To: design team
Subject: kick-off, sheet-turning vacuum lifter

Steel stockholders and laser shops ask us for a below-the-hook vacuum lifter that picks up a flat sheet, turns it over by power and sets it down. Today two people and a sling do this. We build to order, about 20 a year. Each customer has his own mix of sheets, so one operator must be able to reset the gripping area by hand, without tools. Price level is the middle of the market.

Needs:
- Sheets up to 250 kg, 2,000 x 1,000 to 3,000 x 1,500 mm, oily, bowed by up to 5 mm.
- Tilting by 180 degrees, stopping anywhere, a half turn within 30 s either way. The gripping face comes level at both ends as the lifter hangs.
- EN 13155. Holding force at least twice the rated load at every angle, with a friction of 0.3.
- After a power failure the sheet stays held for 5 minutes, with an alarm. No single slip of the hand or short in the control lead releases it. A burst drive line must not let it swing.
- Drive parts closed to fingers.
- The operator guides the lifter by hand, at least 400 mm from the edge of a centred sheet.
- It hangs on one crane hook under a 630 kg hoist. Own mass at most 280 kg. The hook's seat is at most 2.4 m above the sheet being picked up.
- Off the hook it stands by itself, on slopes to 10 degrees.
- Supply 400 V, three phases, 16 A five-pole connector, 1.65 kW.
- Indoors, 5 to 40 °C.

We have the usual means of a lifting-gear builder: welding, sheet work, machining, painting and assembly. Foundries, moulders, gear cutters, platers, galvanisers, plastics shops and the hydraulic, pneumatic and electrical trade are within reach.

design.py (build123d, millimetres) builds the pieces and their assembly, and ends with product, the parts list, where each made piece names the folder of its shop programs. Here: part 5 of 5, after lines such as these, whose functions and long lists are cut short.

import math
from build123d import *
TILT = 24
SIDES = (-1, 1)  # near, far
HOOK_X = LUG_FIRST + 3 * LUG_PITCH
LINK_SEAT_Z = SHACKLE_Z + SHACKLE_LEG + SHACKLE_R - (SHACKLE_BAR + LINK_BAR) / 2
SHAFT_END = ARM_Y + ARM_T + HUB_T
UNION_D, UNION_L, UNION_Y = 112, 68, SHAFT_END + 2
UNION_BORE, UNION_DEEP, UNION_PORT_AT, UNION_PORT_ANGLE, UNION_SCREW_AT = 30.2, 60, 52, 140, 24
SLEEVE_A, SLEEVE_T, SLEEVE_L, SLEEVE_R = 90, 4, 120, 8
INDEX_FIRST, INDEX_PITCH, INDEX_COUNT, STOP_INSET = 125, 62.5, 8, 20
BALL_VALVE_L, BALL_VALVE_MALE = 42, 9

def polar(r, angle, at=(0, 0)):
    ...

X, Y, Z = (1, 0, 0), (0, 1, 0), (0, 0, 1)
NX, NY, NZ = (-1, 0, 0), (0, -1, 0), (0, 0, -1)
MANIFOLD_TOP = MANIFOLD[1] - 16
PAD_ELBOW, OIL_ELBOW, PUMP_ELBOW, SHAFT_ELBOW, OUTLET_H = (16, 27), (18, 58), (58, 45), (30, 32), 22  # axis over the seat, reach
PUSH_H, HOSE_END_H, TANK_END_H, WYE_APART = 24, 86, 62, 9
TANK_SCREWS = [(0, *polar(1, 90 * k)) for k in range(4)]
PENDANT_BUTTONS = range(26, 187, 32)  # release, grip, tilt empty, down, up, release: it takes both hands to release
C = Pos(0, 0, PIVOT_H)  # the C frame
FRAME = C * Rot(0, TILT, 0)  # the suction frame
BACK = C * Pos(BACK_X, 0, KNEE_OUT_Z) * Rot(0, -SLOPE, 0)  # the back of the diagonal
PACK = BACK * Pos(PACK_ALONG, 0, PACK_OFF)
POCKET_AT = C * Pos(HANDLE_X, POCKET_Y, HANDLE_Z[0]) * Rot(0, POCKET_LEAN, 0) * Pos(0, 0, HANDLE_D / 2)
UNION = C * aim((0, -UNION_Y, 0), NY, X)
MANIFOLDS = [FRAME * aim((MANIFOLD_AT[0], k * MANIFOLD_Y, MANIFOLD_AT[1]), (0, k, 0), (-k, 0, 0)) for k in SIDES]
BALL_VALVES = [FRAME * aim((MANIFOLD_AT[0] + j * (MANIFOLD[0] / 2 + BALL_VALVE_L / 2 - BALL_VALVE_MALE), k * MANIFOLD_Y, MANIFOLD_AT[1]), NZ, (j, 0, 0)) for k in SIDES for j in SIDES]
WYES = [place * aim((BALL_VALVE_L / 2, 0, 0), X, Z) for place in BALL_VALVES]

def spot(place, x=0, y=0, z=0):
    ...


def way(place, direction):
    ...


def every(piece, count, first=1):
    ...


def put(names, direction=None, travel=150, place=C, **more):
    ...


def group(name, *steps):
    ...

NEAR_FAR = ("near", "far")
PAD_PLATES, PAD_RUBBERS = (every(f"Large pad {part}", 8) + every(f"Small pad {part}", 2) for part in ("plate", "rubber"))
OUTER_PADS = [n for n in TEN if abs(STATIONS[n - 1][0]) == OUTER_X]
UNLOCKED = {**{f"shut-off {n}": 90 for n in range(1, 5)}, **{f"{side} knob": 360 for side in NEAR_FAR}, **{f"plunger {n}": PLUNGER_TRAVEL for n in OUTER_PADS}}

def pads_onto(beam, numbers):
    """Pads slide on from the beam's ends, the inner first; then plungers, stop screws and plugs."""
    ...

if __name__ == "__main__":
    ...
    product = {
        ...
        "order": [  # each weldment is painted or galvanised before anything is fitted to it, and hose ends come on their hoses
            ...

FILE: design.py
            *[step for n, (side, k) in enumerate(zip(NEAR_FAR, SIDES), 1) for step in (
                group(f"{side} beam", put(f"Beam sleeve-{n}"), put(f"Saddle-{2 * n - 1}", NX, place=FRAME), put(f"Saddle-{2 * n}", X, place=FRAME), put(f"Cross beam-{n}", Z, place=FRAME),
                      put(f"Clamp disc-{n}", path=[way(FRAME, (30, 0, 0)), (0, k * SLEEVE_L, 0)]), *pads_onto(n - 1, [4 * n - j for j in (2, 3, 1, 0)])),
                put(f"@{side} beam", (0, k, 0), 500), put(f"Star knob-{n}", NX, 60, FRAME), put(f"Stop spacer-{n}", (0, k, 0), 60), put(f"Stop bolt-{n}", X, place=FRAME), put(f"Stop nut-{n}", NX, 40, FRAME), put(f"Main plug-{n}", (0, k, 0), 40),
                group(f"manifold {n}", put(f"Manifold-{n}"), *[move for m in (2 * n - 1, 2 * n) for move in (put([f"Ball valve-{m}", f"Valve handle-{m}"], X, 40, BALL_VALVES[m - 1]), put(f"Valve wye-{m}", Z, 40, WYES[m - 1]))], put(f"Supply fitting-{n}", Z, 40, FRAME)),
                put(f"@manifold {n}", (0, k, 0), 80), put(every("Manifold screw", 2, 2 * n - 1), (0, k, 0), 60), put(f"Tube elbow-{10 + n}", (0, k, 0), 40))],
            put(["Filter can-1", "Filter element-1"], X, 200, FRAME), put(every("Filter bolt", 2), Y, 40), put(["Filter wye-1", *every("Main elbow", 2)], Y, 30),
            put(every("Hose comb", 2), Z, 80, BACK), put(every("Comb screw", 4), Z, 60, BACK),
            group("pack", put("Pack block-1"), put("Oil gauge-1", Z, 30, PACK), put("Tilt valve-1", X, place=PACK), put(every("Valve screw", 4), X, place=PACK),
                  put(["Pack motor-1", "Pack rotor-1", "Pack terminal box-1", "Pack cowl-1"], X, place=PACK), put(every("Motor screw", 4), NX, place=PACK),
                  put(["Gear pump-1", "Gear pump shaft-1"], NX, place=PACK), put(every("Gear pump screw", 2), NX, 100, PACK), put("Oil tank-1", NX, 300, PACK),
                  *[put(f"Tank screw-{n}", out, 30, PACK) for n, out in enumerate(TANK_SCREWS, 1)]),
            put("@pack", Z, 200, BACK), put(every("Pack bolt", 2), NZ, 220, BACK), put("Oil elbow-1", NY, 40), put("Oil elbow-2", Y, 40),
            put(["Vacuum hose clamp-1", "Oil hose clamp-1"], Z, 60), put(every("Clamp screw", 4), Z, 80), put(every("Hose clip", 2), NZ, 60), put(every("Clip screw", 2), NZ, 60), put(every("Clip nut", 2), Z),
            put(every("Buffer", 4), X, 40), put(["Pump motor-1", "Pump head-1", "Pump rotor-1", "Pump cowl-1"], X), put(every("Pump nut", 4), X, 16), put("Pump elbow-1", X, 40),
            put("Brass elbow-1", NY, 40), put("Check valve-1", X, 120), put("Short hose end-1", X, 40), put("Tank outlet-1", Y, 40),
            put("Grip valve-1", NY, 80), put(every("Mount screw", 2), NY, 80), put("Long hose end-1", NX, 40), put("Valve fitting-1", X, 40), put("Supply inlet-1", Y), put(every("Mount screw", 2, 3), Y, 100),
            put("Earth lug-1", NX, 100), put("Earth screw-1", NX, 100),
            group("panel", put("Mounting panel-1"), put(["Long rail-1", "Short rail-1", "Transformer-1", "Vacuum switch-1", "Alarm battery-1", *every("Standoff", 4)], NX), put([*every("Rail screw", 4), *every("Gear screw", 6)], NX),
                  put([*every("Motor breaker", 2), *every("Contactor", 2), "Phase monitor-1", "Terminal row-1", "Control board-1"], NX), put(every("Board screw", 4), NX)),
            group("cabinet", put("Cabinet box-1"), put(every("Gland", 8), X, 40), put("@panel", NX), put("Sounder-1", NY, 60), put("Panel nut-3", Y, 32)),
            put("@cabinet", NX, 500), put(every("Cabinet screw", 4), NX), put(every("Cabinet nut", 4), X, 30), put("Elbow gland-1", NY, 30),
            group("lid", put("Cabinet lid-1"), put(["Green lamp-1", "Red lamp-1", *every("Vacuum gauge", 2)], NX, 60), put([*every("Panel nut", 2), *every("Gauge fitting", 2)], X, 60),
                  put(["Isolator-1", "Isolator shaft-1"], X, 70), put("Isolator plate-1", NX, 40), put("Isolator handle-1", NX, 40)),
            put("@lid", NX, 300), put(every("Lid screw", 4), NX, 60),
            put(["Pendant-1", *every("Pendant button", len(PENDANT_BUTTONS)), "Emergency stop-1"], Z, 230, POCKET_AT), put("Supply plug-1", Z, 60),
            group("sling", put("Master link-1"), put("Shackle bow-1", NY, 200, turn={"at": spot(C, HOOK_X, 0, LINK_SEAT_Z), "axis": X, "angle": 90})), put("@sling", Z), put("Shackle pin-1", Y),
            put("Sheet-1", Z, 200, FRAME),
        ],
        "show": [
            {"move": {"tilt": TILT}, "seconds": 0.5},
            {"move": UNLOCKED, "seconds": 0.4},
            {"move": {**{f"{side} beam": -150 for side in NEAR_FAR}, **{f"pad {n}": 2 * INDEX_PITCH for n in OUTER_PADS}}, "seconds": 0.8},
            {"move": dict.fromkeys(UNLOCKED, 0), "seconds": 0.4},
            {"move": {"tilt": TILT - 90}, "seconds": 1.1}, {"move": {"tilt": TILT - 180}, "seconds": 1.1}, {"move": {"tilt": 0}, "seconds": 1.7},
        ],
        "stands": False,  # off the hook it is parked on its pads with the C upright and the outer pads in their last holes, where it stands a slope of 12 degrees
        "mounted": ["Master link-1", "Shackle bow-1", "Shackle pin-1"],  # the crane's hook holds the link, and the shackle swings in it
        "carries": [{"on": PAD_PLATES, "newtons": 2450}],
        "spec": {
            "grams": 265000, "volts": 400, "watts": 1650,
            "loads": [{"joint": "tilt", "newton_metres": 1350}],
            "flows": [
                {"of": "air", "bar": 0.6, "in": spot(FRAME, SHAFT_ELBOW[1] - 3, SHAFT_END + SHAFT_ELBOW[0]), "out": spot(UNION, *polar(UNION_D / 2 + 15, UNION_PORT_ANGLE), UNION_PORT_AT), "bore": 9},
                {"of": "air", "bar": 0.6, "in": spot(BALL_VALVES[0], BALL_VALVE_L / 2 - 11), "out": spot(MANIFOLDS[0], 0, MANIFOLD_TOP + PUSH_H - 3), "open": {"shut-off 1": 0}, "shut": {"shut-off 1": 90}, "bore": 6}]},
    }
